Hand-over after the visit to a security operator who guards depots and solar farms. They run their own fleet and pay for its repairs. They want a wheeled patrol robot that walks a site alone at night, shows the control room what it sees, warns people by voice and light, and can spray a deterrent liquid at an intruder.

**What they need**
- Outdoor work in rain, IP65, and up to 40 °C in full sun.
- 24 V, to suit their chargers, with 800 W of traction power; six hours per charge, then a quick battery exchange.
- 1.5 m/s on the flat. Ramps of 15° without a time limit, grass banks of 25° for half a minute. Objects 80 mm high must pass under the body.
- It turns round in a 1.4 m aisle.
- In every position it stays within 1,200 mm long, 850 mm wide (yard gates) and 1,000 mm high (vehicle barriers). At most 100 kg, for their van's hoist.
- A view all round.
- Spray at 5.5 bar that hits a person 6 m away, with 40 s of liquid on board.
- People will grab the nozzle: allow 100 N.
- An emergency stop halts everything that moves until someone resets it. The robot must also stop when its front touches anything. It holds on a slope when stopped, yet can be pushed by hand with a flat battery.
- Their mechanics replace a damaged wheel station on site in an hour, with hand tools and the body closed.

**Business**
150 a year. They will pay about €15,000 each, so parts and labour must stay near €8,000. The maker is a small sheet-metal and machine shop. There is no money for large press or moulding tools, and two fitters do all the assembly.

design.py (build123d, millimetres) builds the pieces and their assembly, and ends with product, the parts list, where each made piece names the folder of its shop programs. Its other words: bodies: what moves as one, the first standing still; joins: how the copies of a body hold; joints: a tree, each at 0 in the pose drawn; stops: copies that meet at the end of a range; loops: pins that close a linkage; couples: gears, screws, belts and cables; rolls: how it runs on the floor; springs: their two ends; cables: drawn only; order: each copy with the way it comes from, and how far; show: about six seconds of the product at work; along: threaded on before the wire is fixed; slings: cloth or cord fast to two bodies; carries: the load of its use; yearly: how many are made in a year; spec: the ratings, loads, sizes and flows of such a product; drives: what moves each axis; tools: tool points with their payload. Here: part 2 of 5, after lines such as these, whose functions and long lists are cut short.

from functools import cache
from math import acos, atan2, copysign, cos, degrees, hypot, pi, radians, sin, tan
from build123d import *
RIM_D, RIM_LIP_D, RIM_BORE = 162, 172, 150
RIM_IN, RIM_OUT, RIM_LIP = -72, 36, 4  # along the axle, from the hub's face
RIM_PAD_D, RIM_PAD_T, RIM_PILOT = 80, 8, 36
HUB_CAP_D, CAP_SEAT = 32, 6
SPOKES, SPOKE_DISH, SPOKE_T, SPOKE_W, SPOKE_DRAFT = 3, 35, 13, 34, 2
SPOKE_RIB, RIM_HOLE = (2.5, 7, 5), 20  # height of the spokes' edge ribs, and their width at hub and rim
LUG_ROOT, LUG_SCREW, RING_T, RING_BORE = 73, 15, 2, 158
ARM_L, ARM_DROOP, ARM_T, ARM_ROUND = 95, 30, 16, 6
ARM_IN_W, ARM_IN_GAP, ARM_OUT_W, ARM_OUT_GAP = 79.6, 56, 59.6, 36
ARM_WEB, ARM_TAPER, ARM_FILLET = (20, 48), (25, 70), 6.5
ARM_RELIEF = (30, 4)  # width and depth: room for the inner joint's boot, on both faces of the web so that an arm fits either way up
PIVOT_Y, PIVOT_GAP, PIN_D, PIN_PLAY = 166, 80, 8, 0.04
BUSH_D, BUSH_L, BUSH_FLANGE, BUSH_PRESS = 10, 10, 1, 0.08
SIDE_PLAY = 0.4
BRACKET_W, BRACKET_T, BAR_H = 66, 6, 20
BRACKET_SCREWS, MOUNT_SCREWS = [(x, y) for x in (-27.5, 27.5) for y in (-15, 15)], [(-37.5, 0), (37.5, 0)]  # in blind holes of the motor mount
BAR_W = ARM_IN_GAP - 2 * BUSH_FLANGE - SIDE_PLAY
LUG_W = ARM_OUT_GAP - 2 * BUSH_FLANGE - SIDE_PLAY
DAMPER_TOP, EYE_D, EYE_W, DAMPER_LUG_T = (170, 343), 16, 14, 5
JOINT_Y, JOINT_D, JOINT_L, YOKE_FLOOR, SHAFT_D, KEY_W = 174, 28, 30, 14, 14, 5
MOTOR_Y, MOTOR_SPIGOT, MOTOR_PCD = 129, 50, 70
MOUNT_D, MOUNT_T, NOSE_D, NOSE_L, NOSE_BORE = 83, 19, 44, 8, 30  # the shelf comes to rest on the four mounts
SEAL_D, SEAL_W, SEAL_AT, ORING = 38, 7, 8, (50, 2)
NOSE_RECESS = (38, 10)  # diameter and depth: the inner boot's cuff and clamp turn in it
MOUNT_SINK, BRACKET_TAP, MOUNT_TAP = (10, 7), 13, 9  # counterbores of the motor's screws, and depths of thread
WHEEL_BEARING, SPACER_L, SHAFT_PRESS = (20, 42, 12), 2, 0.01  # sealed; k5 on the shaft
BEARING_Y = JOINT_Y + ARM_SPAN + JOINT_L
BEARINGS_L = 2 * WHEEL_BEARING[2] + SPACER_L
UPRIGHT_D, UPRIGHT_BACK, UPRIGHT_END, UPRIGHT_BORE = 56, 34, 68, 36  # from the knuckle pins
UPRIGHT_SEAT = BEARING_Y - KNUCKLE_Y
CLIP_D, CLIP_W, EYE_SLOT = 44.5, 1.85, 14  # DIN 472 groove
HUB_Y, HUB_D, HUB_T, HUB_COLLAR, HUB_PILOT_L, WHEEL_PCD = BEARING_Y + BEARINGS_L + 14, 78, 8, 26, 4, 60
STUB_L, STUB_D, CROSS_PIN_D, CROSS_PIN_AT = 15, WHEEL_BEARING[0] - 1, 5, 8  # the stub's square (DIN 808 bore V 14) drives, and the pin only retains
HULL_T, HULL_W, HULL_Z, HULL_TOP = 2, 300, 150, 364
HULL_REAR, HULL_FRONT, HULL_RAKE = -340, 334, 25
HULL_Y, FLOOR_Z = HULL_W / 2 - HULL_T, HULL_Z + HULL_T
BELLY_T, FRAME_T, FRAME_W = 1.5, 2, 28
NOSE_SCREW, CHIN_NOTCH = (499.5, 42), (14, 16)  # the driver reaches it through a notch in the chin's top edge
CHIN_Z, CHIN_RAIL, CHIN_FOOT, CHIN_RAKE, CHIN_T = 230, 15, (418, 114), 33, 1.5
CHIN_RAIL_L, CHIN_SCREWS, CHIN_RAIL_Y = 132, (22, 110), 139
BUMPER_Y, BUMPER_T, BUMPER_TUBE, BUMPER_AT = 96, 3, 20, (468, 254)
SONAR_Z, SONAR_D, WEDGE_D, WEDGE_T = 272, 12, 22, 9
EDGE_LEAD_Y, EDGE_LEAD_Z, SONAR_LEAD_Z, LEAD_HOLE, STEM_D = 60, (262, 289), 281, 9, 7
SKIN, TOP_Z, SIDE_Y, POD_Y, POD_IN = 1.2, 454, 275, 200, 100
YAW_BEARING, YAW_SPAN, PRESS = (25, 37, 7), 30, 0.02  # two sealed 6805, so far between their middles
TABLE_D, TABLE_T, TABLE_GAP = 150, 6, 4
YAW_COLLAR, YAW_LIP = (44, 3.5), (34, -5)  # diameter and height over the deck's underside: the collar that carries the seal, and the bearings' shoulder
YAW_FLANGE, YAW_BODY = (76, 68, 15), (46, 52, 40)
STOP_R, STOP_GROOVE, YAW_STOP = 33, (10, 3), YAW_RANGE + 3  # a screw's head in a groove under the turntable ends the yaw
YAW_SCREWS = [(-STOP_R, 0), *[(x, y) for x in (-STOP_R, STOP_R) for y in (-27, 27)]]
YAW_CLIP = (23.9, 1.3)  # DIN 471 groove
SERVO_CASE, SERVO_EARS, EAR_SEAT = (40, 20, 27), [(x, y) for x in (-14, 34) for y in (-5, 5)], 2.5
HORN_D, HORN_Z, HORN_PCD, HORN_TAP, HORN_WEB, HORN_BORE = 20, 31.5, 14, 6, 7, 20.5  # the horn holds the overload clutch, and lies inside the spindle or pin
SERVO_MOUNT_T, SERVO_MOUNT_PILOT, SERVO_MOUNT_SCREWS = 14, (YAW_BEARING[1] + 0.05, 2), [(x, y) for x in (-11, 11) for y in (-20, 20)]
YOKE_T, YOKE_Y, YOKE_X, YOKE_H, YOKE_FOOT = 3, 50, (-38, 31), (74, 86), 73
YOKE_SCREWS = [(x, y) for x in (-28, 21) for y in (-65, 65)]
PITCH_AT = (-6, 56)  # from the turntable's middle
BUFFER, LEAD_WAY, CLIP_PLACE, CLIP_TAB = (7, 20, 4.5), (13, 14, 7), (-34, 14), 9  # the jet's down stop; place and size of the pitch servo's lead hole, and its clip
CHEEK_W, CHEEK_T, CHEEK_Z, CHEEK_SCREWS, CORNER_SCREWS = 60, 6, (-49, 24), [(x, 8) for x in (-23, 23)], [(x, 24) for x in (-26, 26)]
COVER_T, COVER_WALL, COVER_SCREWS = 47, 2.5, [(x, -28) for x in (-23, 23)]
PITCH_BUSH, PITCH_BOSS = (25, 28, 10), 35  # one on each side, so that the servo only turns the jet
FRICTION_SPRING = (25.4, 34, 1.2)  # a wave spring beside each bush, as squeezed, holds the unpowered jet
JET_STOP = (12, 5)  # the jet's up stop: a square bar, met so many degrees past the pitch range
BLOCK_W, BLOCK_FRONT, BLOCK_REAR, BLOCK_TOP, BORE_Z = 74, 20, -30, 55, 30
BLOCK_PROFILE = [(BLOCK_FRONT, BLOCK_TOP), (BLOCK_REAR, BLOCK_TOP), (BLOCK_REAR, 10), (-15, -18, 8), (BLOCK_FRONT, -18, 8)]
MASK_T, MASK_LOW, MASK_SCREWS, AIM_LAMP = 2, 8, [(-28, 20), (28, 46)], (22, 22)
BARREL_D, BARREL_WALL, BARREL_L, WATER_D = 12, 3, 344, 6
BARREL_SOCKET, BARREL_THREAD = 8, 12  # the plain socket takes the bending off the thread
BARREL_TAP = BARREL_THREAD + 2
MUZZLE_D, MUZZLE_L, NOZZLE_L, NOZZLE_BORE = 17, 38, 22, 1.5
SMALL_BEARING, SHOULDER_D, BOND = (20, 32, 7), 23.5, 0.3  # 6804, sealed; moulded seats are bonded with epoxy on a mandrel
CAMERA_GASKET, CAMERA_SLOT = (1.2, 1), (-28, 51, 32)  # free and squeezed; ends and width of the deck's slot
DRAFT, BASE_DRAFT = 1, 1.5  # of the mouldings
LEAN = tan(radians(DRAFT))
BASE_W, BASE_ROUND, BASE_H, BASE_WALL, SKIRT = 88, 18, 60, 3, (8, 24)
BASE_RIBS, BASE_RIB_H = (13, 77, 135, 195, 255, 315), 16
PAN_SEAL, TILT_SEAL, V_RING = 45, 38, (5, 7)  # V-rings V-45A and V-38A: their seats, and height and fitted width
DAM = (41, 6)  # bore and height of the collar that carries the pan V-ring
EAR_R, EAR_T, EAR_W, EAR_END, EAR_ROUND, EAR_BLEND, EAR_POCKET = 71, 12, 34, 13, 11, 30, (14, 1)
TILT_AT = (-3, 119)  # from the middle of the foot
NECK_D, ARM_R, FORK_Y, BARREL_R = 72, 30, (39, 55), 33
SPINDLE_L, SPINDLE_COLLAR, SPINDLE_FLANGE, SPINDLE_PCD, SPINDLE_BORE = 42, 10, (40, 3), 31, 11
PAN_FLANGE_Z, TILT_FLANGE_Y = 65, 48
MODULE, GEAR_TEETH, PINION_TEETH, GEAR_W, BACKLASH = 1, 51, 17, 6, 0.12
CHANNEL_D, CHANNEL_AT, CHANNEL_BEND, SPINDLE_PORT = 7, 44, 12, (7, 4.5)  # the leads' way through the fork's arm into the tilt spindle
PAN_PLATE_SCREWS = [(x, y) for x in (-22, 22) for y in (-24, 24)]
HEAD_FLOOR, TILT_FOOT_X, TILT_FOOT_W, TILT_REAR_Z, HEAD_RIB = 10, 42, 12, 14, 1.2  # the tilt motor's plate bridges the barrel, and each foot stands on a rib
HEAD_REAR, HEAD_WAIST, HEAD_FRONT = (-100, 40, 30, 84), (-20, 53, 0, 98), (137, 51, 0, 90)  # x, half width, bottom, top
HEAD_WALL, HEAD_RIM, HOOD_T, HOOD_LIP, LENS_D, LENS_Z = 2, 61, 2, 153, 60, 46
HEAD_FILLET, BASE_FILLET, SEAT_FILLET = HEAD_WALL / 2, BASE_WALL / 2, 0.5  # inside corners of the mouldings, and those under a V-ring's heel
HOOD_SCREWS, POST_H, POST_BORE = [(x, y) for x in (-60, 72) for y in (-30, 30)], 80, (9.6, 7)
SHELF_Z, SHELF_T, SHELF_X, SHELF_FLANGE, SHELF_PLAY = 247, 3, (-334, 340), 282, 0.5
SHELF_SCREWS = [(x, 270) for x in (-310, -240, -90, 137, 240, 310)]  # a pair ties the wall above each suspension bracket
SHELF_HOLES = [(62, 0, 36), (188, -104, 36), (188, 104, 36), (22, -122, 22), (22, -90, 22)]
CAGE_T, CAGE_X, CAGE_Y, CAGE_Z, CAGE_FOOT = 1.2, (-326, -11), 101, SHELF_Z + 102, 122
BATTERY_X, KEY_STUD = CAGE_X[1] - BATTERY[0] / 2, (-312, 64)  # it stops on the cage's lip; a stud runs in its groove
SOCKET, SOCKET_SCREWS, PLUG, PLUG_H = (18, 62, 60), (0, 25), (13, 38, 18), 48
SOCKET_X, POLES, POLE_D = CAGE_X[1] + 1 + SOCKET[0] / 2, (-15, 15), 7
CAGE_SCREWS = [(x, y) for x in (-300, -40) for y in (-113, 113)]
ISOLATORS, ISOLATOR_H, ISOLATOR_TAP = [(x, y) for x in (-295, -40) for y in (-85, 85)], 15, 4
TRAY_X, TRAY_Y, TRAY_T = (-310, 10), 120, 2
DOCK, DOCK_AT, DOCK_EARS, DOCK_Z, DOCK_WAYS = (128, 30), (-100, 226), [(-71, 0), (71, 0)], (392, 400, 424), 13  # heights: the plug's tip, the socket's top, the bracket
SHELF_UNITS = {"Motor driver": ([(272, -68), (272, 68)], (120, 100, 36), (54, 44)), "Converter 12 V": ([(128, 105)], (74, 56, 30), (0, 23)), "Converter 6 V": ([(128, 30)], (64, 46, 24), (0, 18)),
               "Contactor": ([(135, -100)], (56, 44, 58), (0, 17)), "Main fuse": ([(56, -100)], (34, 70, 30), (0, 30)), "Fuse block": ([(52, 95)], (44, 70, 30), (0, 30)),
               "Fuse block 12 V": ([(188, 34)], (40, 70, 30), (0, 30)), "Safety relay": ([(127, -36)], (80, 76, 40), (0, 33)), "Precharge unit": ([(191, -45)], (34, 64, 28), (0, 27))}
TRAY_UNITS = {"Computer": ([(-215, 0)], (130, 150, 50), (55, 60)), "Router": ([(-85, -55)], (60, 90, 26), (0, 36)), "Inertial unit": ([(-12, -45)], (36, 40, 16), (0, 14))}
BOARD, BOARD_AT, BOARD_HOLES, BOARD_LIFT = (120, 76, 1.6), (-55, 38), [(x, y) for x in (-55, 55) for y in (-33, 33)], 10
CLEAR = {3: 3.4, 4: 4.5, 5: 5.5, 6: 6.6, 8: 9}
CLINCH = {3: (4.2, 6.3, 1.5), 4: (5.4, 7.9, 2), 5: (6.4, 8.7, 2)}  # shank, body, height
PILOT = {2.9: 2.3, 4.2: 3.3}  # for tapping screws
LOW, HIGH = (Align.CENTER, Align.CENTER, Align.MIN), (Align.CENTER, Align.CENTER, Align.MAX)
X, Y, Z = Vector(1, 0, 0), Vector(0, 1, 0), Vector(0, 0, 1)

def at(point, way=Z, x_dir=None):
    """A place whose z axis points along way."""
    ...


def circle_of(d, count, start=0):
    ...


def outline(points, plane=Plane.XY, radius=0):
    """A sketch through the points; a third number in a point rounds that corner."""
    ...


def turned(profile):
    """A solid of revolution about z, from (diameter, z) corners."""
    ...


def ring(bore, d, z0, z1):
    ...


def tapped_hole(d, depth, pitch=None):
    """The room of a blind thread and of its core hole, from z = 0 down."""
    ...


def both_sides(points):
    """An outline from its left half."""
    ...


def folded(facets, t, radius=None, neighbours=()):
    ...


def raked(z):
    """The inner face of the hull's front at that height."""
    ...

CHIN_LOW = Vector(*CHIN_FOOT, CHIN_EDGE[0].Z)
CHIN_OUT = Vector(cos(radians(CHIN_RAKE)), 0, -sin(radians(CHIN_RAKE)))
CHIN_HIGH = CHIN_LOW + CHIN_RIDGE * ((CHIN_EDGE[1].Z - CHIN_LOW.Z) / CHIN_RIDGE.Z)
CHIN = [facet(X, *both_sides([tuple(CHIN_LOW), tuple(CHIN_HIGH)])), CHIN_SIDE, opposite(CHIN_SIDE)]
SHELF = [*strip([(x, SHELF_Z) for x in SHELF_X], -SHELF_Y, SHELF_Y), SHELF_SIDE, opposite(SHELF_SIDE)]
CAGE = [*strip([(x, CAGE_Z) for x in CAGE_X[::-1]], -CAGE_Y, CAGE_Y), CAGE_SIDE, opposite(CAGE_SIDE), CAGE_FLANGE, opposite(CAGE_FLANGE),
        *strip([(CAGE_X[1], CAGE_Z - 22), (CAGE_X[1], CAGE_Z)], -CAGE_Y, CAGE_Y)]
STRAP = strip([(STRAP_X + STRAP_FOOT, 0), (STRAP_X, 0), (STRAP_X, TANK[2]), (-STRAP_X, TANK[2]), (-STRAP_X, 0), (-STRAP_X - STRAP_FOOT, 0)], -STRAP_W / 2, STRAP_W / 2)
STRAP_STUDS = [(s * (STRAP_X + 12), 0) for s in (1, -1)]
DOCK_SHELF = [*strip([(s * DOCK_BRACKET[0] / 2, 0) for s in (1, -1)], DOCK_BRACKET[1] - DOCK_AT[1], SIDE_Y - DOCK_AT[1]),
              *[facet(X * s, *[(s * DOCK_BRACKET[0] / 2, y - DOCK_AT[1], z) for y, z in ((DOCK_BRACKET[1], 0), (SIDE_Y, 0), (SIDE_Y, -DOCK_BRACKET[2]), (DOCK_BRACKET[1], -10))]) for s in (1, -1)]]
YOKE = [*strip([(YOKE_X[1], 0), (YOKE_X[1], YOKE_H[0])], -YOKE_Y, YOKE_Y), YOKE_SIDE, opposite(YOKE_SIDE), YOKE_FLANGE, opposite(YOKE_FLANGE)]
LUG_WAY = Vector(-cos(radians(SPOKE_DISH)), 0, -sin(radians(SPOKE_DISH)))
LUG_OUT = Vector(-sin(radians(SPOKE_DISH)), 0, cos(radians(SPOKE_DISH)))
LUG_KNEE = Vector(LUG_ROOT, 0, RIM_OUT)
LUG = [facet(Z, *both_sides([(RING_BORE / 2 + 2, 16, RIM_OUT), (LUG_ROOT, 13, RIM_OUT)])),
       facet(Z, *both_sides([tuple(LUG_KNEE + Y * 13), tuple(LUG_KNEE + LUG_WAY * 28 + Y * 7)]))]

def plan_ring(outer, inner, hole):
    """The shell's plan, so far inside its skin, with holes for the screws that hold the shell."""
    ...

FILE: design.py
def make_dock_bracket():
    with BuildPart() as part:
        add(folded(DOCK_SHELF, SKIN))
        with Locations(*DOCK_EARS):
            Cylinder(CLINCH[4][0] / 2, SKIN, align=LOW, mode=Mode.SUBTRACT)
    return part.part


DOCKS = [Pos(DOCK_AT[0], s * DOCK_AT[1]) * Rot(Z=90 - 90 * s) for s in (1, -1)]


def make_belly_plate():
    with BuildPart() as part:
        extrude(plan_ring(2, None, CLEAR[5]), BELLY_T)
        extrude(outline(both_sides([(HULL_REAR + HULL_T, HULL_Y + 1), (raked(HULL_TOP) - 4, HULL_Y + 1)]), radius=2), BELLY_T, mode=Mode.SUBTRACT)
        with Locations(*DOCKS), Locations(*DOCK_EARS):
            Cylinder(2, BELLY_T, align=LOW, mode=Mode.SUBTRACT)
    return part.part


def make_damper_lug():
    y, z = DAMPER_TOP[0] - HULL_W / 2, DAMPER_TOP[1] - HULL_TOP
    with BuildPart() as part:
        extrude(outline([(0, -4), (4, 0), (y + 13, 0), (y + 13, z - 10, 10), (0, z - 28)]), DAMPER_LUG_T / 2, both=True)
        with Locations((y, z, DAMPER_LUG_T / 2)):
            Hole((PIN_D + 0.2) / 2)
    return part.part


def make_chin():
    with BuildPart() as part:
        add(folded(CHIN, CHIN_T))
        with BuildSketch(Plane((SONAR.position.X, 0, SONAR_Z), Y, CHIN_OUT)):
            SlotOverall(SONAR_D + 4.5, SONAR_D + 0.4, rotation=90)
        extrude(amount=2 * CHIN_T, both=True, mode=Mode.SUBTRACT)
        with BuildSketch(Plane((CHIN_HIGH.X, 0, CHIN_HIGH.Z), Y, CHIN_OUT)):
            with GridLocations(2 * NOSE_SCREW[1], 0, 2, 1):
                RectangleRounded(CHIN_NOTCH[0], 2 * CHIN_NOTCH[1], 3)
        extrude(amount=CHIN_T, mode=Mode.SUBTRACT)
        with Locations(CHIN_LEAD):
            Cylinder(LEAD_HOLE / 2, 4 * CHIN_T, mode=Mode.SUBTRACT)
    return part.part


def chin_x(z):
    return CHIN_LOW.X + (z - CHIN_LOW.Z) * tan(radians(CHIN_RAKE)) + CHIN_T / CHIN_OUT.X


SONAR = at((chin_x(SONAR_Z) - CHIN_T / 2 / CHIN_OUT.X, 0, SONAR_Z), X, Y)
CHIN_LEAD = at((chin_x(EDGE_LEAD_Z[0]), EDGE_LEAD_Y, EDGE_LEAD_Z[0]), CHIN_OUT)
SONAR_SEAT = WEDGE_T + CHIN_T / 2 / CHIN_OUT.X


def make_sensor_wedge():  # a pair seats the sonar level in the raked chin
    with BuildPart() as part:
        add(ring(SONAR_D + 0.4, WEDGE_D, 0, 2 * WEDGE_T))
        split(bisect_by=Plane.XY.offset(WEDGE_T).rotated((CHIN_RAKE, 0, 0)), keep=Keep.BOTTOM)
    return part.part


def make_chin_rail():
    with BuildPart() as part:
        Box(CHIN_RAIL, CHIN_RAIL_L, CHIN_RAIL, align=(Align.CENTER, Align.MIN, Align.MIN))
        with Locations(*[at((0, up, 0), -Z) for up in CHIN_SCREWS]):
            add(tapped_hole(5, 10), mode=Mode.SUBTRACT)
    return part.part


def make_bumper_stay():
    with BuildPart() as part:
        extrude(outline([(chin_x(238), 238), (478, 238, 4), (487, 268, 4), (chin_x(293), 293)]), BUMPER_T)
    return part.part


def make_bumper_bar():
    with BuildPart() as part:
        with BuildSketch(Plane.XZ):
            RectangleRounded(BUMPER_TUBE, BUMPER_TUBE, 3)
            RectangleRounded(BUMPER_TUBE - 3, BUMPER_TUBE - 3, 1.5, mode=Mode.SUBTRACT)
        extrude(amount=BUMPER_Y, both=True)
        with Locations(at((0, EDGE_LEAD_Y, 0), X)):
            Cylinder(STEM_D / 2, BUMPER_TUBE, mode=Mode.SUBTRACT)
    return part.part


def make_bumper_visor():
    with BuildPart() as part:
        Box(14, 2 * BUMPER_Y, BUMPER_T, align=(Align.MIN, Align.CENTER, Align.MAX))
    return part.part


def unit_screws(units):
    return [(x + u, y + v) for places, _, (a, b) in units.values() for x, y in places for u, v in screw_pattern(a, b)]


def screw_pattern(a, b):
    return sorted({(u, v) for u in (a, -a) for v in (b, -b)})


UNDER_SCREWS = [*CAGE_SCREWS, *[(SOCKET_X + x, y) for x, y in screw_pattern(*SOCKET_SCREWS)]]


def make_shelf():  # carries the battery and leads the drivers' heat to the hull
    with BuildPart() as part:
        add(folded(SHELF, SHELF_T, 4))
        with BuildSketch(Plane.XY.offset(SHELF_Z)):
            with Locations(*UNDER_SCREWS):
                Circle(CLEAR[4] / 2)
            with Locations(*unit_screws(SHELF_UNITS)):
                Circle(CLINCH[4][0] / 2)
            for x, y, d in SHELF_HOLES:
                with Locations((x, y)):
                    Circle(d / 2)
        extrude(amount=-SHELF_T, mode=Mode.SUBTRACT)
        with BuildSketch(Plane.XZ):
            with Locations(*SHELF_SCREWS):
                Circle(CLINCH[5][0] / 2)
        extrude(amount=HULL_Y, both=True, mode=Mode.SUBTRACT)
    return part.part


def make_battery_cage():
    with BuildPart() as part:
        add(folded(CAGE, CAGE_T))
        with BuildSketch(Plane.XY.offset(SHELF_Z)):
            with Locations(*CAGE_SCREWS):
                Circle(CLINCH[4][0] / 2)
        extrude(amount=CAGE_T, mode=Mode.SUBTRACT)
        with BuildSketch(Plane.XY.offset(CAGE_Z)):
            with Locations(*ISOLATORS, KEY_STUD):
                Circle(2)
            with Locations((sum(CAGE_X) / 2, 0)):
                RectangleRounded(210, 130, 15)
        extrude(amount=CAGE_T, mode=Mode.SUBTRACT)
    return part.part


def make_electronics_plate():
    with BuildPart() as part:
        extrude(outline(both_sides([(x, TRAY_Y) for x in TRAY_X]), radius=8), -TRAY_T)
        with BuildSketch():
            with Locations(*unit_screws(TRAY_UNITS), *ISOLATORS):
                Circle(CLEAR[4] / 2)
            with Locations(BOARD_AT), Locations(*BOARD_HOLES):
                Circle(CLINCH[3][0] / 2)
        extrude(amount=-TRAY_T, mode=Mode.SUBTRACT)
    return part.part


def make_tank_strap():
    with BuildPart() as part:
        add(folded(STRAP, SKIN))
        with BuildSketch():
            with Locations(*STRAP_STUDS):
                Circle(CLEAR[4] / 2)
        extrude(amount=SKIN, mode=Mode.SUBTRACT)
    return part.part


def make_controller_board():
    with BuildPart() as part:
        with BuildSketch():
            Rectangle(*BOARD[:2])
            with Locations(*BOARD_HOLES):
                Circle(1.6, mode=Mode.SUBTRACT)
        extrude(amount=BOARD[2])
    return part.part


# Suspension and wheel drive
WISHBONE_ENDS = (-ARM_T / 2, ARM_L + ARM_T / 2)
WISHBONE_HALF = [(ARM_IN_GAP / 2, ARM_WEB[0], ARM_FILLET), (ARM_IN_GAP / 2, WISHBONE_ENDS[0]), (ARM_IN_W / 2, WISHBONE_ENDS[0]), (ARM_IN_W / 2, ARM_TAPER[0], 20), (ARM_OUT_W / 2, ARM_TAPER[1], 20),
                 (ARM_OUT_W / 2, WISHBONE_ENDS[1]), (ARM_OUT_GAP / 2, WISHBONE_ENDS[1]), (ARM_OUT_GAP / 2, ARM_WEB[1], ARM_FILLET)]
WISHBONE = [*WISHBONE_HALF, *[(-p[0], *p[1:]) for p in reversed(WISHBONE_HALF)]]


def make_wishbone():
    with BuildPart() as part:
        extrude(outline(WISHBONE), ARM_T / 2, both=True)
        fillet([e for e in part.edges().filter_by(Axis.X) if min(abs(e.center().Y - y) for y in WISHBONE_ENDS) < 0.01], ARM_ROUND)
        with Locations((0, 0), (0, ARM_L)):
            Cylinder(BUSH_D / 2, ARM_IN_W, rotation=(0, 90, 0), mode=Mode.SUBTRACT)
        with Locations(*[(0, ARM_L / 2, s * (ARM_T - ARM_RELIEF[1]) / 2) for s in (1, -1)]):
            Box(ARM_RELIEF[0], ARM_L, ARM_RELIEF[1], mode=Mode.SUBTRACT)
    return part.part


BRACKET_L, BRACKET_H = PIVOT_GAP + BAR_H, PIVOT_Y - HULL_W / 2 + BAR_H / 2


def make_pivot_bracket():
    with BuildPart() as part:
        with BuildSketch():
            RectangleRounded(BRACKET_W, BRACKET_L, 4)
            Circle(NOSE_D / 2 + 0.05, mode=Mode.SUBTRACT)
            with Locations(*BRACKET_SCREWS):
                Circle(CLEAR[5] / 2, mode=Mode.SUBTRACT)
        extrude(amount=BRACKET_T)
        with GridLocations(0, PIVOT_GAP, 1, 2):
            Box(BAR_W, BAR_H, BRACKET_H, align=LOW)
        with Locations((0, 0, PIVOT_Y - HULL_W / 2)), GridLocations(0, PIVOT_GAP, 1, 2):
            Cylinder(PIN_D / 2, BRACKET_W, rotation=(0, 90, 0), mode=Mode.SUBTRACT)
    return part.part


UPRIGHT_HALF = [(LUG_W / 2, -BRACKET_L / 2, 2), (LUG_W / 2, (BAR_H - PIVOT_GAP) / 2 + 2, 12), (UPRIGHT_D / 2, -12, 20), (UPRIGHT_D / 2, 12, 20), (LUG_W / 2, (PIVOT_GAP - BAR_H) / 2 - 2, 12), (LUG_W / 2, BRACKET_L / 2, 2)]
UPRIGHT = [*UPRIGHT_HALF, *[(-p[0], *p[1:]) for p in reversed(UPRIGHT_HALF)]]
CLIP_AT = UPRIGHT_SEAT + BEARINGS_L


def make_upright():
    with BuildPart() as part:
        extrude(outline(UPRIGHT, Plane.XY.offset(-BAR_H / 2)), UPRIGHT_END + BAR_H / 2)
        with Locations((0, 0, UPRIGHT_BACK)):
            Box(UPRIGHT_D, PIVOT_GAP - BAR_H, UPRIGHT_BACK + BAR_H, align=HIGH, mode=Mode.SUBTRACT)
        with Locations((0, -PIVOT_GAP / 2, EYE_SLOT)):
            Box(EYE_W + SIDE_PLAY, BAR_H, EYE_SLOT + BAR_H, align=HIGH, mode=Mode.SUBTRACT)
        d = WHEEL_BEARING[1] - PRESS
        add(turned([(0, UPRIGHT_BACK), (UPRIGHT_BORE, UPRIGHT_BACK), (UPRIGHT_BORE, UPRIGHT_SEAT), (d, UPRIGHT_SEAT), (d, CLIP_AT), (CLIP_D, CLIP_AT), (CLIP_D, CLIP_AT + CLIP_W),
                    (d, CLIP_AT + CLIP_W), (d, UPRIGHT_END - 0.5), (d + 1, UPRIGHT_END), (0, UPRIGHT_END)]), mode=Mode.SUBTRACT)
        with GridLocations(0, PIVOT_GAP, 1, 2):
            Cylinder(PIN_D / 2, UPRIGHT_D, rotation=(0, 90, 0), mode=Mode.SUBTRACT)
    return part.part


MOUNT_END = MOUNT_T + NOSE_L
RECESS_FLOOR = MOUNT_END - NOSE_RECESS[1]
MOUNT_OUT = [(MOUNT_D, 0), (MOUNT_D, MOUNT_T), (NOSE_D, MOUNT_T), (NOSE_D, MOUNT_END - 0.8), (NOSE_D - 1.6, MOUNT_END)]
MOUNT_IN = [(MOTOR_SPIGOT + 1.05, 0), (MOTOR_SPIGOT + 0.05, 0.5), (MOTOR_SPIGOT + 0.05, 3.5), (SEAL_D + 1, 3.5), (SEAL_D, 4.5), (SEAL_D, SEAL_AT + SEAL_W), (NOSE_BORE, SEAL_AT + SEAL_W), (NOSE_BORE, RECESS_FLOOR)]
MOUNT_RECESS = [(NOSE_RECESS[0] + 1, MOUNT_END), (NOSE_RECESS[0], MOUNT_END - 0.5), (NOSE_RECESS[0], RECESS_FLOOR)]
GROOVE_W, GROOVE_DEPTH = 3, 1.5


def make_motor_mount():
    with BuildPart() as part:
        add(turned(MOUNT_OUT + MOUNT_RECESS + MOUNT_IN[::-1]))
        add(ring(sum(ORING) - GROOVE_W, sum(ORING) + GROOVE_W, MOUNT_T - GROOVE_DEPTH, MOUNT_T), mode=Mode.SUBTRACT)
        with Locations((0, 0, MOUNT_T)):
            with Locations(*circle_of(MOTOR_PCD, 4, 45)):
                CounterBoreHole(CLEAR[5] / 2, MOUNT_SINK[0] / 2, MOUNT_SINK[1], MOUNT_T)
            with Locations(*BRACKET_SCREWS):
                add(tapped_hole(5, BRACKET_TAP), mode=Mode.SUBTRACT)
            with Locations(*MOUNT_SCREWS):
                add(tapped_hole(4, MOUNT_TAP), mode=Mode.SUBTRACT)
    return part.part


HUB_SEAT = (BEARING_Y - HUB_Y + 0.1, BEARING_Y + BEARINGS_L - HUB_Y)
HUB_TIP, HUB_PIN, STUB_SQUARE = HUB_SEAT[0] - STUB_L, BEARING_Y - HUB_Y - CROSS_PIN_AT, SHAFT_D - 0.03
HUB_JOURNAL, SMALL_JOURNAL = WHEEL_BEARING[0] + SHAFT_PRESS, SMALL_BEARING[0] + SHAFT_PRESS
HUB_INNER = [(STUB_D - 5, HUB_TIP), (STUB_D, HUB_TIP + 2.5), (STUB_D, HUB_SEAT[0]), (HUB_JOURNAL, HUB_SEAT[0] + 0.5), (HUB_JOURNAL, HUB_SEAT[1]),
             (HUB_COLLAR, HUB_SEAT[1]), (HUB_COLLAR, -HUB_T), (HUB_D - 1, -HUB_T), (HUB_D, 0.5 - HUB_T)]
HUB_OUTER = [(RIM_PILOT - 1.7, HUB_PILOT_L), (RIM_PILOT - 0.1, HUB_PILOT_L - 0.8), (RIM_PILOT - 0.1, 0), (HUB_D - 1, 0), (HUB_D, -0.5)]
WHEEL_BOLTS = circle_of(WHEEL_PCD, SPOKES, 180 / SPOKES)


def make_hub():
    with BuildPart() as part:
        add(turned([(0, HUB_TIP), *HUB_INNER, *HUB_OUTER[::-1], (0, HUB_PILOT_L)]))
        with Locations((0, 0, HUB_TIP)), PolarLocations(STUB_SQUARE / 2, 4):
            Box(STUB_D, STUB_D, STUB_L, align=(Align.MIN, Align.CENTER, Align.MIN), mode=Mode.SUBTRACT)
        with Locations(*WHEEL_BOLTS):
            Cylinder(4, HUB_T, align=HIGH, mode=Mode.SUBTRACT)
        with Locations((0, 0, HUB_PIN)):
            Cylinder(CROSS_PIN_D / 2, SHAFT_D, rotation=(0, 90, 0), mode=Mode.SUBTRACT)
    return part.part


SPACER = (WHEEL_BEARING[0] + 0.2, HUB_COLLAR)


def make_bearing_spacer():
    with BuildPart() as part:
        add(ring(*SPACER, 0, SPACER_L))
    return part.part


RIM_DRAFT, PAD_FACE = tan(radians(1.5)), RIM_PAD_D + 2
SPOKE_BACK = RIM_OUT - SPOKE_T / LUG_OUT.Z

RIM_ROOM = [(RIM_BORE + 2 * RIM_DRAFT * (SPOKE_BACK - RIM_IN), RIM_IN), (RIM_BORE, SPOKE_BACK), (2 * (RIM_BORE / 2 - SPOKE_BACK / tan(radians(SPOKE_DISH))), 0)]
RIM_SEAT = [(RIM_D - 2, RIM_OUT), (RIM_D, RIM_OUT - 2), (RIM_D, RIM_IN + RIM_LIP), (RIM_LIP_D, RIM_IN + RIM_LIP), (RIM_LIP_D, RIM_IN)]
LUG_PLACES = [Rot(Z=360 * k / SPOKES) * at(LUG_KNEE + LUG_WAY * LUG_SCREW, LUG_OUT) for k in range(SPOKES)]
RIM_CENTRE = [(RIM_PILOT + 1, 0), (RIM_PILOT, 0.5), (RIM_PILOT, CAP_SEAT), (HUB_CAP_D, CAP_SEAT)]


def rim_web(stock=0):
    """Three dished spokes with a rib along each edge, and their pad, drafted toward the outside."""
    lean, floor = stock * tan(radians(SPOKE_DRAFT)), Plane.XY.offset(-stock)
    edge = [(20, SPOKE_W / 2 - 3 + lean), (RIM_BORE / 2 + 2, SPOKE_W / 2 + 1 + lean)]
    rib = [*edge, *[(x, y - wide - 2 * lean) for (x, y), wide in zip(edge, SPOKE_RIB[1:])][::-1]]
    with BuildPart() as spoke:
        extrude(outline(both_sides(edge), floor), RIM_OUT - 1 + stock, taper=SPOKE_DRAFT)
        split(bisect_by=Plane(LUG_KNEE, Y, LUG_OUT), keep=Keep.BOTTOM)
        for s in (1, -1):
            extrude(outline([(x, s * y) for x, y in rib], floor), RIM_OUT - 1 + stock, taper=SPOKE_DRAFT)
        split(bisect_by=Plane(LUG_KNEE, Y, LUG_OUT).offset(SPOKE_RIB[0]), keep=Keep.BOTTOM)
    with BuildPart() as web:
        add(turned([(0, -stock), (RIM_PAD_D + 1 + stock / 10, -stock), (RIM_PAD_D, RIM_PAD_T + stock), (0, RIM_PAD_T + stock)]))
        with PolarLocations(0, SPOKES):
            add(spoke.part)
    return web.part


RIM_MOUTH = RIM_BORE + 2 * RIM_DRAFT * (RIM_OUT - SPOKE_BACK)
RIM_HOLES = [Rot(Z=360 * (k + 0.5) / SPOKES) * at((RIM_D / 2, 0, (RIM_IN + RIM_LIP + RIM_OUT) / 2), X) for k in range(SPOKES)]


def make_rim():  # the whole tyre seat is knurled, which isn't drawn
    with BuildPart() as part:
        add(turned([*RIM_SEAT, *RIM_ROOM[:2], (RIM_MOUTH, RIM_OUT)]))
        add(rim_web())
        add(turned([(0, RIM_IN), *RIM_ROOM, *RIM_CENTRE, (HUB_CAP_D, RIM_PAD_T), (PAD_FACE, RIM_PAD_T), (PAD_FACE, RIM_OUT), (0, RIM_OUT)]), mode=Mode.SUBTRACT)
        with Locations(*[(*p, RIM_PAD_T) for p in WHEEL_BOLTS]):
            Hole(CLEAR[8] / 2, RIM_PAD_T)
        with Locations(*LUG_PLACES):
            Cylinder(2.5, SPOKE_T + 4, align=HIGH, mode=Mode.SUBTRACT)
        with Locations(*RIM_HOLES):
            Cylinder(RIM_HOLE / 2, RIM_D - RIM_BORE, align=HIGH, mode=Mode.SUBTRACT)
    return part.part


def make_bead_ring():
    """Squeezes the tyre's beads and foam core against the rim's lip."""
    lug = folded(LUG, RING_T)
    with BuildPart() as part:
        add(ring(RING_BORE, RIM_LIP_D, RIM_OUT, RIM_OUT + RING_T))
        with PolarLocations(0, SPOKES):
            add(lug)
        with Locations(*LUG_PLACES):
            Cylinder(CLEAR[5] / 2, RING_T, align=LOW, mode=Mode.SUBTRACT)
    return part.part


HUB_CAP = [(RIM_PILOT - 0.2, HUB_PILOT_L + 0.2), (RIM_PILOT - 0.2, CAP_SEAT), (HUB_CAP_D + 0.1, CAP_SEAT), (HUB_CAP_D + 0.1, RIM_PAD_T + 2), (HUB_CAP_D - 5, RIM_PAD_T + 4)]


def make_hub_cap():  # its collar is shut in between rim and hub
    with BuildPart() as part:
        add(turned([(0, HUB_CAP[0][1]), *HUB_CAP, (0, HUB_CAP[-1][1])]))
    return part.part


# Jet turret
YAW_BEARINGS_Z = [YAW_LIP[1] - YAW_BEARING[2] - k * YAW_SPAN for k in (0, 1)]
SERVO_BACK, UNDER_DECK = SERVO_MOUNT_T + EAR_SEAT, -TABLE_T - TABLE_GAP
YAW_JOURNAL, YAW_SHOULDER, YAW_CLIP_Z = YAW_BEARING[0] + SHAFT_PRESS, UNDER_DECK + YAW_LIP[1], UNDER_DECK + YAW_BEARINGS_Z[1] - YAW_CLIP[1]
SPINDLE_END, HORN_TOP = YAW_CLIP_Z - 1.5, UNDER_DECK - YAW_BODY[2] - SERVO_BACK + HORN_Z
TABLE_UNDER = [(YAW_BEARING[0] - 1, SPINDLE_END), (YAW_JOURNAL, SPINDLE_END + 0.5), (YAW_JOURNAL, YAW_SHOULDER), (JOINT_D - 1, YAW_SHOULDER), (JOINT_D, YAW_SHOULDER + 1), (JOINT_D, -TABLE_T), (TABLE_D, -TABLE_T)]
TABLE_BORE = [(HORN_BORE + 1, SPINDLE_END), (HORN_BORE, SPINDLE_END + 0.5), (HORN_BORE, HORN_TOP)]
HORN_SCREWS = circle_of(HORN_PCD, 4, 45)
CLIP_SCREW = (CLIP_PLACE[0], CLIP_PLACE[1] + CLIP_TAB)
GROOVE_END = YAW_STOP - degrees((STOP_GROOVE[0] - 8.5) / 2 / STOP_R)  # for the head of an ISO 4762 M5


def stop_groove():
    with BuildSketch() as sketch:
        with BuildLine(mode=Mode.PRIVATE):
            arc = CenterArc((0, 0), STOP_R, -GROOVE_END, 2 * GROOVE_END)
        SlotArc(arc, STOP_GROOVE[0])
    return sketch.sketch


def make_turntable():
    with BuildPart() as part:
        add(turned([(0, HORN_TOP), *TABLE_BORE[::-1], *TABLE_UNDER, (TABLE_D, -2), (TABLE_D - 4, 0), (0, 0)]))
        add(ring(YAW_CLIP[0], JOINT_D, YAW_CLIP_Z, YAW_CLIP_Z + YAW_CLIP[1]), mode=Mode.SUBTRACT)
        Cylinder(HORN_D / 2, -HORN_TOP - HORN_WEB, align=HIGH, mode=Mode.SUBTRACT)
        with Locations(*HORN_SCREWS):
            Cylinder(3.2 / 2, -HORN_TOP, align=HIGH, mode=Mode.SUBTRACT)
        with Locations(*YOKE_SCREWS, CLIP_SCREW):
            Cylinder(2, TABLE_T, align=HIGH, mode=Mode.SUBTRACT)
        extrude(Pos(0, 0, -TABLE_T) * stop_groove(), STOP_GROOVE[1], dir=Z, mode=Mode.SUBTRACT)
    return part.part


YAW_SEAT, YAW_SEAL_Z = YAW_BEARING[1] - PRESS, YAW_COLLAR[1] - SEAL_W


def make_yaw_housing():  # its collar stands through the deck on an O-ring, and holds the spindle's seal above the rain
    with BuildPart() as part:
        for length, width, depth in (YAW_FLANGE, YAW_BODY):
            with BuildSketch():
                RectangleRounded(length, width, 5)
            extrude(amount=-depth)
        Cylinder(YAW_COLLAR[0] / 2, YAW_COLLAR[1], align=LOW)
        add(turned([(0, YAW_COLLAR[1]), (SEAL_D + 1, YAW_COLLAR[1]), (SEAL_D, YAW_COLLAR[1] - 0.5), (SEAL_D, YAW_SEAL_Z), (YAW_LIP[0], YAW_SEAL_Z), YAW_LIP, (YAW_SEAT, YAW_LIP[1]),
                    (YAW_SEAT, 0.5 - YAW_BODY[2]), (YAW_BEARING[1] + 1, -YAW_BODY[2]), (0, -YAW_BODY[2])]), mode=Mode.SUBTRACT)
        add(ring(sum(ORING) - GROOVE_W, sum(ORING) + GROOVE_W, -GROOVE_DEPTH, 0), mode=Mode.SUBTRACT)
        with Locations(*YAW_SCREWS):
            add(tapped_hole(4, 9), mode=Mode.SUBTRACT)
        with Locations((STOP_R, 0)):
            add(tapped_hole(5, 10.5), mode=Mode.SUBTRACT)
        with Locations(*[at((x, y, -YAW_BODY[2]), -Z) for x, y in SERVO_MOUNT_SCREWS]):
            add(tapped_hole(4, 8), mode=Mode.SUBTRACT)
    return part.part


YAW_SPACER, YAW_SPACER_L = (YAW_BEARING[0] + 0.2, JOINT_D), YAW_SPAN - YAW_BEARING[2]


def make_yaw_spacer():
    with BuildPart() as part:
        add(ring(*YAW_SPACER, 0, YAW_SPACER_L))
    return part.part


SERVO_POCKET, SERVO_POCKET_H, CLIP_ROOM = (SERVO_CASE[0] + 2, SERVO_CASE[1] + 2, 5.2), 10, (YAW_LIP[0], 5)
SERVO_MOUNT = both_sides([(-21, 10), (-14, 24.5), (14, 24.5), (24, 14, 12), (39, 14)])


def make_servo_mount():  # it is centred by the lower yaw bearing or the left pitch pin, and holds that in
    with BuildPart() as part:
        extrude(outline(SERVO_MOUNT, radius=4), -SERVO_MOUNT_T)
        for d, depth in (SERVO_MOUNT_PILOT, CLIP_ROOM):
            Cylinder(d / 2, depth, align=HIGH, mode=Mode.SUBTRACT)
        with BuildSketch(Plane.XY.offset(-SERVO_MOUNT_T)):
            with Locations((10, 0)):
                RectangleRounded(*SERVO_POCKET)
        extrude(amount=SERVO_POCKET_H, mode=Mode.SUBTRACT)
        with Locations(*SERVO_MOUNT_SCREWS):
            Cylinder(CLEAR[4] / 2, SERVO_MOUNT_T, align=HIGH, mode=Mode.SUBTRACT)
        with Locations(*[at((x, y, -SERVO_MOUNT_T), -Z) for x, y in SERVO_EARS]):
            add(tapped_hole(3, 6.5), mode=Mode.SUBTRACT)
    return part.part


YOKE_OUT, PIN_SEAT = YOKE_Y + YOKE_T, PITCH_BUSH[0]
SERVO_Y = YOKE_OUT + SERVO_BACK
PITCH_SERVO = at((0, SERVO_Y, 0), -Y, -Z)
LEAD_PORT = at((LEAD_WAY[0], YOKE_OUT, LEAD_WAY[1]), Y)


def wall_places(side, points):
    """Places on the outside of the yoke's wall, measured from the pitch axis."""
    return [at((PITCH_AT[0] + x, side * YOKE_OUT, PITCH_AT[1] + z), Y * side) for x, z in points]


YOKE_HOLES = {3: [*wall_places(1, COVER_SCREWS + CORNER_SCREWS), *wall_places(-1, CHEEK_SCREWS + CORNER_SCREWS)], 4: wall_places(1, [p[::-1] for p in SERVO_MOUNT_SCREWS]),
              PIN_SEAT: [place for side in (1, -1) for place in wall_places(side, [(0, 0)])], LEAD_WAY[2]: [LEAD_PORT]}


def make_turret_yoke():
    with BuildPart() as part:
        add(folded(YOKE, YOKE_T))
        with BuildSketch():
            with Locations(*YOKE_SCREWS):
                Circle(CLEAR[4] / 2)
        extrude(amount=YOKE_T, mode=Mode.SUBTRACT)
        for d, places in YOKE_HOLES.items():
            with Locations(*places):
                Cylinder(d / 2, YOKE_T, align=HIGH, mode=Mode.SUBTRACT)
    return part.part


def make_jet_stop():  # welded across the yoke, under the jet block's heel
    with BuildPart() as part:
        Box(JET_STOP[0], 2 * YOKE_Y, JET_STOP[0], align=(Align.MIN, Align.CENTER, Align.MAX))
    return part.part


CHEEK = [(-CHEEK_W / 2, CHEEK_Z[0], 2), (CHEEK_W / 2, CHEEK_Z[0], 2), (CHEEK_W / 2, CHEEK_Z[1], 20), (-CHEEK_W / 2, CHEEK_Z[1], 20)]
CHEEK_POCKET = SERVO_MOUNT_PILOT


def make_turret_cheek():
    with BuildPart() as part:
        extrude(outline(CHEEK), CHEEK_T)
        chamfer(part.edges().group_by(Axis.Z)[-1], 1)
        Cylinder(CHEEK_POCKET[0] / 2, CHEEK_POCKET[1], align=LOW, mode=Mode.SUBTRACT)
        with Locations(*CHEEK_SCREWS):
            Cylinder(CLEAR[3] / 2, CHEEK_T, align=LOW, mode=Mode.SUBTRACT)
    return part.part


def make_servo_cover():
    with BuildPart() as part:
        extrude(outline(CHEEK), COVER_T)
        chamfer(part.edges().group_by(Axis.Z)[-1], 1)
        extrude(offset(outline(CHEEK), -COVER_WALL, kind=Kind.INTERSECTION, mode=Mode.PRIVATE), COVER_T - COVER_WALL, mode=Mode.SUBTRACT)
        with Locations(*COVER_SCREWS):
            Cylinder(5, COVER_T - 1, align=LOW)
            Cylinder(CLEAR[3] / 2, COVER_T, align=LOW, mode=Mode.SUBTRACT)
        with Locations(*[(*p, CHEEK_T) for p in COVER_SCREWS]):
            Cylinder(3.2, COVER_T, align=LOW, mode=Mode.SUBTRACT)
    return part.part


BOSS_Y, HORN_Y = YOKE_Y - FRICTION_SPRING[2] - BUSH_FLANGE, SERVO_Y - HORN_Z
BLOCK_SIDES = [at((0, s * BOSS_Y, 0), Y * s) for s in (1, -1)]
BLOCK_FACE, BLOCK_BACK = (lambda y, z: at((BLOCK_FRONT, y, z), X)), (lambda y, z: at((BLOCK_REAR, y, z), -X))


def make_jet_block():
    with BuildPart() as part:
        extrude(outline(BLOCK_PROFILE, Plane.XZ, 2), BLOCK_W / 2, both=True)
        with Locations(*BLOCK_SIDES):
            Cylinder(PITCH_BOSS / 2, BOSS_Y - BLOCK_W / 2, align=HIGH)
            add(turned([(0, 0), (PITCH_BUSH[1] + 1, 0), (PITCH_BUSH[1], -0.5), (PITCH_BUSH[1], HORN_Y - BOSS_Y), (0, HORN_Y - BOSS_Y)]), mode=Mode.SUBTRACT)
        with Locations(BLOCK_SIDES[0]), Locations(*HORN_SCREWS):
            Cylinder(3.2 / 2, BOSS_Y, align=HIGH, mode=Mode.SUBTRACT)
        with Locations(BLOCK_SIDES[1]):
            Cylinder(HORN_BORE / 2, BOSS_Y + HORN_Y - HORN_WEB, align=HIGH, mode=Mode.SUBTRACT)  # for the horn's screws
        with Locations(BLOCK_FACE(0, BORE_Z)):
            add(tapped_hole(BARREL_D, BARREL_SOCKET + BARREL_TAP, 1), mode=Mode.SUBTRACT)
            Cylinder(BARREL_D / 2 + 0.05, BARREL_SOCKET, align=HIGH, mode=Mode.SUBTRACT)
            Cylinder(WATER_D / 2, BLOCK_FRONT - BLOCK_REAR, align=HIGH, mode=Mode.SUBTRACT)
        with Locations(BLOCK_BACK(0, BORE_Z)):
            add(tapped_hole(10, 9, 1), mode=Mode.SUBTRACT)
        with Locations(BLOCK_FACE(*AIM_LAMP)):
            add(tapped_hole(8, 8, 1), mode=Mode.SUBTRACT)
            Cylinder(2.5, BLOCK_FRONT - BLOCK_REAR, align=HIGH, mode=Mode.SUBTRACT)
        with Locations(*[BLOCK_FACE(*p) for p in MASK_SCREWS]):
            add(tapped_hole(3, 7), mode=Mode.SUBTRACT)
    return part.part


def make_block_mask():
    with BuildPart() as part:
        extrude(outline([(-BLOCK_W / 2, MASK_LOW), (BLOCK_W / 2, MASK_LOW), (BLOCK_W / 2, BLOCK_TOP), (-BLOCK_W / 2, BLOCK_TOP)], radius=2), MASK_T)
        with BuildSketch():
            with Locations((0, BORE_Z)):
                Circle(BARREL_D / 2 + 0.25)
            with Locations(AIM_LAMP):
                Circle(4.25)
            with Locations(*MASK_SCREWS):
                Circle(CLEAR[3] / 2)
        extrude(amount=MASK_T, mode=Mode.SUBTRACT)
    return part.part


PITCH_PIN_L, PITCH_PIN_D, PIN_COLLAR = YOKE_OUT - HORN_Y - SIDE_PLAY, PIN_SEAT - PIN_PLAY, YAW_BEARING[1] - 0.05
PITCH_PIN = [(PITCH_PIN_D - 1.6, -PITCH_PIN_L), (PITCH_PIN_D, 0.8 - PITCH_PIN_L), (PITCH_PIN_D, 0), (PIN_COLLAR, 0), (PIN_COLLAR, CHEEK_POCKET[1])]


def make_pitch_pin():  # the cheek or the servo's mount holds its collar against the yoke
    with BuildPart() as part:
        add(turned([(HORN_BORE, -PITCH_PIN_L), *PITCH_PIN, (HORN_BORE, CHEEK_POCKET[1])]))
    return part.part


def make_jet_tube():
    with BuildPart() as part:
        add(ring(BARREL_D - 2 * BARREL_WALL, BARREL_D, 0, BARREL_L))
    return part.part


MUZZLE_THREAD = 12
MUZZLE = [(MUZZLE_D - 2, 0), (MUZZLE_D, 1), (MUZZLE_D, MUZZLE_L - 1), (MUZZLE_D - 2, MUZZLE_L)]
NOZZLE = [(BARREL_D - 1.6, -MUZZLE_THREAD), (BARREL_D, 0.8 - MUZZLE_THREAD), (BARREL_D, -2), (BARREL_D - 1.6, -2), (BARREL_D - 1.6, 0), (15, 0), (15, 10), (7, NOZZLE_L)]


def make_muzzle():
    with BuildPart() as part:
        add(turned([(BARREL_D - 1, 0), *MUZZLE, (BARREL_D - 1, MUZZLE_L)]))
        with Locations(at((0, 0, 0), -Z), (0, 0, MUZZLE_L)):
            Cylinder(BARREL_D / 2, BARREL_TAP, align=HIGH, mode=Mode.SUBTRACT)
    return part.part


def make_nozzle():
    with BuildPart() as part:
        add(turned([(WATER_D, -MUZZLE_THREAD), *NOZZLE, (NOZZLE_BORE, NOZZLE_L), (NOZZLE_BORE, NOZZLE_L - 7 + (WATER_D - NOZZLE_BORE) / 2 / tan(radians(59))), (WATER_D, NOZZLE_L - 7)]))
    return part.part


# Camera. Rain is kept out by gaskets under the base and the hood, and by a V-ring at each spindle
PAN_BEARINGS = [PAN_FLANGE_Z - SPINDLE_COLLAR - SMALL_BEARING[2], PAN_FLANGE_Z - SPINDLE_COLLAR - 2 * SMALL_BEARING[2] - 2]
PAN_GEAR_Z, MOTOR_PLATE_T = PAN_FLANGE_Z - SPINDLE_L, 2
PAN_PLATE_Z = PAN_GEAR_Z - 2 - MOTOR_PLATE_T
SPINDLE_SCREWS = circle_of(SPINDLE_PCD, 3, 90)
SET_SCREW_Z, PLUG_D = GEAR_W + 4, 6
PAN_MOTOR = Rot(Z=45)  # it hangs in a corner of the base
BASE_LEAN = tan(radians(BASE_DRAFT))
EAR_PLACES, BEARING_SEAT = circle_of(2 * EAR_R, 4, 45), SMALL_BEARING[1] + BOND
SEAT_MOUTH = BEARING_SEAT + 0.15
BASE_CORNER = (BASE_W / 2 - BASE_ROUND) * 2 ** 0.5 + BASE_ROUND - (PAN_GEAR_Z + SET_SCREW_Z - SKIRT[1]) * BASE_LEAN
SET_SCREW_WAY = PAN_MOTOR * at((-BASE_CORNER - 0.2, 0, PAN_GEAR_Z + SET_SCREW_Z), -X)


def base_foot(grow):
    """The outline of the foot, whose four ears blend into its sides."""
    side = BASE_W + 2 * (SKIRT[0] + grow) + 1
    with BuildSketch() as sketch:
        Rectangle(side, side)
        with PolarLocations(0, 2, 45, 180):
            RectangleRounded(2 * (EAR_R + EAR_END + grow), EAR_W + 2 * grow, EAR_ROUND + grow)
        fillet(sketch.vertices().sort_by_distance((0, 0, 0))[:8], EAR_BLEND - grow)
    return sketch.sketch


def base_body(grow):
    """The base's outer shape, grown by so much."""
    rows = ((0, SKIRT[0] + EAR_T / 2 * BASE_LEAN), (EAR_T / 2, SKIRT[0]), (SKIRT[1], 0), (BASE_H + grow, (SKIRT[1] - BASE_H) * BASE_LEAN))
    with BuildPart() as part:
        for z, flare in rows:
            with BuildSketch(Plane.XY.offset(z)):
                RectangleRounded(BASE_W + 2 * (flare + grow), BASE_W + 2 * (flare + grow), BASE_ROUND + flare + grow)
        loft(ruled=True)
        fillet(part.edges().group_by(Axis.Z)[-1], 4 + grow)
        with BuildPart() as foot:
            loft([Pos(0, 0, z) * base_foot(grow - z * BASE_LEAN) for z in (0, EAR_T + grow)], ruled=True)
            fillet(foot.edges().group_by(Axis.Z)[-1], 4 + grow)
    return part.part


def screw_boss(high, screw=2.9):
    """For a tapping screw, with its tip at z = 0."""
    bore, d = PILOT[screw] + 0.1, 2 * screw + 0.2
    return turned([(bore, 0), (d, 0), (d + 2 * high * LEAN, -high), (0, -high), (0, 1 - high), (bore - high * LEAN * 1.1, 1 - high)])


def base_rib(ceiling):
    return extrude(outline([(-1, ceiling + 1), (1, ceiling + 1), (0.7, ceiling - BASE_RIB_H), (-0.7, ceiling - BASE_RIB_H)], Plane.YZ.offset(17)), 45, mode=Mode.PRIVATE)


def base_moulding():
    ceiling, plate = BASE_H - BASE_WALL, PAN_PLATE_Z + MOTOR_PLATE_T
    with BuildPart() as part:
        add(base_body(0))
        add(base_body(-BASE_WALL), mode=Mode.SUBTRACT)
        add(turned([(20, PAN_BEARINGS[1]), (37.5, PAN_BEARINGS[1]), (38.2, ceiling + 1), (20, ceiling + 1)]))
        fillet(part.edges(Select.NEW).sort_by(SortBy.LENGTH)[-1], BASE_FILLET)
        with BuildPart():
            with Locations(*[Rot(Z=a) for a in BASE_RIBS]):
                add(base_rib(ceiling))
            add(base_body(-1), mode=Mode.INTERSECT)
        add(turned([(DAM[0], BASE_H), (PAN_SEAL + 0.2, BASE_H), (PAN_SEAL, BASE_H + DAM[1] - 1), (PAN_SEAL - 1, BASE_H + DAM[1]), (DAM[0] + 0.2, BASE_H + DAM[1])]))
        add(turned([(0, PAN_BEARINGS[1]), (SEAT_MOUTH, PAN_BEARINGS[1]), (BEARING_SEAT, PAN_BEARINGS[0] - 2), (28.5, PAN_BEARINGS[0] - 2), (28.5, PAN_BEARINGS[0]), (BEARING_SEAT, PAN_BEARINGS[0]),
                    (SEAT_MOUTH, PAN_BEARINGS[0] + SMALL_BEARING[2]), (BEARING_SEAT + 2, BASE_H), (0, BASE_H)]), mode=Mode.SUBTRACT)
        with Locations(PAN_MOTOR), Locations(*[at((x, y, plate), -Z) for x, y in PAN_PLATE_SCREWS]):
            add(screw_boss(ceiling + 0.5 - plate, 4.2))
        with Locations(*EAR_PLACES):
            Cone(5.2, 5.5, EAR_T - 1, align=LOW)
            Cone(CLEAR[5] / 2 + 0.15, CLEAR[5] / 2, EAR_T, align=LOW, mode=Mode.SUBTRACT)
            with Locations((0, 0, EAR_T)):
                Cone(EAR_POCKET[0] / 2 - 0.5, EAR_POCKET[0] / 2, EAR_POCKET[1], align=HIGH, mode=Mode.SUBTRACT)
    return part.part


def make_camera_base():
    with BuildPart() as part:
        add(base_moulding())
        with Locations(SET_SCREW_WAY):
            Cylinder(PLUG_D / 2, 6, align=HIGH, mode=Mode.SUBTRACT)  # reaches the gear's set screw, and is then plugged
    return part.part


def make_camera_gasket():
    with BuildPart() as part:
        with BuildSketch():
            add(base_foot(0))
            RectangleRounded(BASE_W, BASE_W, BASE_ROUND, mode=Mode.SUBTRACT)
            with Locations(*EAR_PLACES):
                Circle(CLEAR[5] / 2, mode=Mode.SUBTRACT)
        extrude(amount=CAMERA_GASKET[0])
    return part.part


PAN_SPINDLE = Pos(0, 0, PAN_FLANGE_Z) * Rot(Z=180)
TILT_SPINDLES, CAP = [at((0, s * TILT_FLANGE_Y, 0), Y * s, X * -s) for s in (1, -1)], (52, 1.2)


def lead_channel():
    """From the pan spindle's bore, under the cradle and up the left arm."""
    across = Vector(TILT_AT[0], CHANNEL_AT, 0)
    plane = Plane((-TILT_AT[0], 0, 0), across, across.cross(Z))
    with BuildPart() as part:
        with BuildLine(plane) as path:
            FilletPolyline((0, -CHANNEL_AT - CHANNEL_BEND - 1), (0, -CHANNEL_AT), (across.length, -CHANNEL_AT), (across.length, -8), radius=CHANNEL_BEND)
        with BuildSketch(Plane((-TILT_AT[0], 0, -CHANNEL_AT - CHANNEL_BEND - 1))):
            Circle(CHANNEL_D / 2)
        sweep(path=path.line)
    return part.part


def make_camera_fork():
    """Built round the tilt axis."""
    neck, low, side = -TILT_AT[0], BASE_H + 1 - TILT_AT[1], Plane.XZ
    with BuildPart() as part:
        with BuildSketch(side):
            Circle(ARM_R)
            Polygon((-ARM_R * 0.93, -ARM_R * 0.36), (neck - 22, low), (neck + 24, low), (neck + 26, low + 22), (ARM_R * 0.88, ARM_R * 0.47), align=None)
        extrude(amount=FORK_Y[1], both=True)
        extrude(outline([(28, low), (FORK_Y[1], low + 20, 20), (FORK_Y[1], ARM_R), (-FORK_Y[1], ARM_R), (-FORK_Y[1], low + 20, 20), (-28, low)], Plane.YZ), 60, both=True, mode=Mode.INTERSECT)
        with Locations((neck, 0, low)):
            Cylinder(NECK_D / 2, -low, align=LOW)
        with BuildSketch(side):  # what the head sweeps
            Polygon((80, -27), (0, -5), (-42, -78), (-80, -78), (-80, 60), (80, 60), align=None)
            Circle(ARM_R + 0.5, mode=Mode.SUBTRACT)
        extrude(amount=FORK_Y[1], both=True, mode=Mode.SUBTRACT)
        Cylinder(BARREL_R + 1.5, 2 * FORK_Y[0], rotation=(90, 0, 0), mode=Mode.SUBTRACT)
        extrude(outline([(2, -BARREL_R), (2, -BARREL_R - 2), (-30, -BARREL_R - 6), (-30, -20)], side), 4, both=True, mode=Mode.SUBTRACT)  # drains the cradle to the rear
        with Locations((neck, 0, -TILT_AT[1])):
            Cylinder(PAN_SEAL / 2 + V_RING[0] + 0.8, BASE_H + V_RING[1], align=LOW, mode=Mode.SUBTRACT)
            with Locations(PAN_SPINDLE * Pos(0, 0, SPINDLE_FLANGE[1])):
                Cylinder(SPINDLE_FLANGE[0] / 2 + 0.2, 10, align=HIGH, mode=Mode.SUBTRACT)
                with Locations(*SPINDLE_SCREWS):
                    Cylinder(PILOT[2.9] / 2, 8, align=LOW, mode=Mode.SUBTRACT)
        with Locations(*TILT_SPINDLES):
            Cylinder(SPINDLE_FLANGE[0] / 2 + 0.2, 10, align=LOW, mode=Mode.SUBTRACT)
            Cylinder(SHOULDER_D / 2 + 0.2, 10, align=HIGH, mode=Mode.SUBTRACT)
            with Locations((0, 0, FORK_Y[1] - TILT_FLANGE_Y - CAP[1])):
                Cylinder(CAP[0] / 2 + 0.1, 5, align=LOW, mode=Mode.SUBTRACT)
            with Locations(*SPINDLE_SCREWS):
                Cylinder(PILOT[2.9] / 2, 7.5, align=HIGH, mode=Mode.SUBTRACT)
        add(lead_channel(), mode=Mode.SUBTRACT)
        with BuildSketch(side.offset(-CHANNEL_AT)):  # opens the channel into the left flange's pocket, where the flange covers it
            Circle(SPINDLE_FLANGE[0] / 2 + 0.2)
            Rectangle(CHANNEL_D, SPINDLE_FLANGE[0] + 1, align=(Align.CENTER, Align.MAX), mode=Mode.INTERSECT)
        extrude(amount=CHANNEL_AT - TILT_FLANGE_Y, mode=Mode.SUBTRACT)
    return part.part


def make_fork_cap():
    with BuildPart() as part:
        add(turned([(0, 0), (CAP[0], 0), (CAP[0], CAP[1]), (CAP[0] - 12, CAP[1] + 1, 20), (0, CAP[1] + 1)]))
    return part.part


def head_section(x, half, low, high, grow, lean=0):
    """With a lean of 1 it widens upward, with -1 downward."""
    right = [(half + grow + lean * LEAN * (z - HEAD_RIM), z, r + grow) for z, r in ((low - grow, 11), (high + grow, 22))]
    return outline([*right, *[(-y, z, r) for y, z, r in right[::-1]]], Plane.YZ.offset(x))


def head_row(x):
    """Half width, bottom and top of the head, which eases from its waist toward both ends."""
    end = HEAD_REAR if x < HEAD_WAIST[0] else HEAD_FRONT
    share = ((x - HEAD_WAIST[0]) / (end[0] - HEAD_WAIST[0])) ** 2
    return [w + share * (e - w) for w, e in zip(HEAD_WAIST[1:], end[1:])]


@cache
def head_body(grow, front, lean):
    """The head's outer shape, grown by so much."""
    wires = []
    for k in range(17):
        x = HEAD_REAR[0] + (front - HEAD_REAR[0]) * k / 16
        wires.append(head_section(x - grow * (1 - k / 16), *head_row(x), grow, lean).faces()[0].outer_wire())
    wires[0] = wires[0].rotate(Axis((HEAD_REAR[0] - grow, 0, HEAD_RIM), Y), -lean * DRAFT)
    return Solid.make_loft(wires)


FACE_X, HEAD_SIDE = HEAD_FRONT[0], FORK_Y[0] - 1
HEAD_SIDES = [at((0, s * HEAD_SIDE, 0), Y * s, -Z) for s in (1, -1)]


def side_pocket():
    """Bearing seat, the V-ring's seat and room for the fork's arm, from the head's side outward."""
    deep, floor, heel, d = SMALL_BEARING[2], 1 - V_RING[1], TILT_SEAL + 2 * V_RING[0], 2 * BARREL_R
    return turned([(0, -11), (28.5, -11), (28.5, -deep), (BEARING_SEAT, -deep), (SEAT_MOUTH, -0.8), (SEAT_MOUTH + 1, -0.3), (TILT_SEAL - 1, -0.3), (TILT_SEAL, -0.8), (TILT_SEAL + 0.2, floor, SEAT_FILLET),
                   (heel, floor), (heel + 6, floor - 1), (d - 5.6, floor - 1, HEAD_FILLET), (d - 5, 0), (d + 0.6, 0, HEAD_FILLET), (d + 2.6, 50), (0, 50)])


def post_bore(grow=0):
    """A hood screw goes in through it."""
    return turned([(0, -1), (POST_BORE[0] + 2 * grow, -1), (POST_BORE[1] + 2 * grow, POST_H - HEAD_WALL + grow), (0, POST_H - HEAD_WALL + grow)])


def between_bearings():
    half = HEAD_SIDE - SMALL_BEARING[2] - 2.3
    return extrude(outline([(s * (half + z * LEAN), z) for s, z in ((1, -40), (1, 50), (-1, 50), (-1, -40))], Plane.YZ), 50, both=True, mode=Mode.PRIVATE)


def head_room():
    d, r = 2 * BARREL_R, BARREL_R - 2.5
    with BuildPart() as room:
        add(head_body(-HEAD_WALL, FACE_X + 1, 1))
        fillet(room.faces().sort_by(Axis.X)[0].edges(), HEAD_FILLET)
        with BuildPart(mode=Mode.SUBTRACT):
            with Locations(*HEAD_SIDES):
                add(turned([(0, -12), (d - 1, -12), (d, -3), (d + 4.6, -1.5), (d + 5.6, 25), (0, 25)]))
            add(between_bearings(), mode=Mode.SUBTRACT)
        fillet([e for e in room.edges(Select.NEW) if abs(e.center().Y) > HEAD_SIDE], HEAD_FILLET)
        with BuildPart() as barrel:
            with BuildSketch(Plane.XZ):
                Circle(r)
                Polygon((-r * 0.98, -r * 0.17), (r * 0.98, -r * 0.17), (r + 1.5, 8), (-r - 1.5, 8), align=None)
            extrude(amount=HEAD_SIDE, both=True)
            add(between_bearings(), mode=Mode.INTERSECT)
            fillet([e for e in barrel.edges() if abs(e.center().Y) > 1 and e.center().Z < 7], HEAD_FILLET)
    return room.part


def floor_rib(x, top):
    """Across the head, from wall to wall."""
    return extrude(outline([(x + s * (HEAD_RIB / 2 + (top - z) * LEAN - 0.1), z) for s, z in ((1, 0), (1, top), (-1, top), (-1, 0))], Plane.XZ), 60, both=True, mode=Mode.PRIVATE)
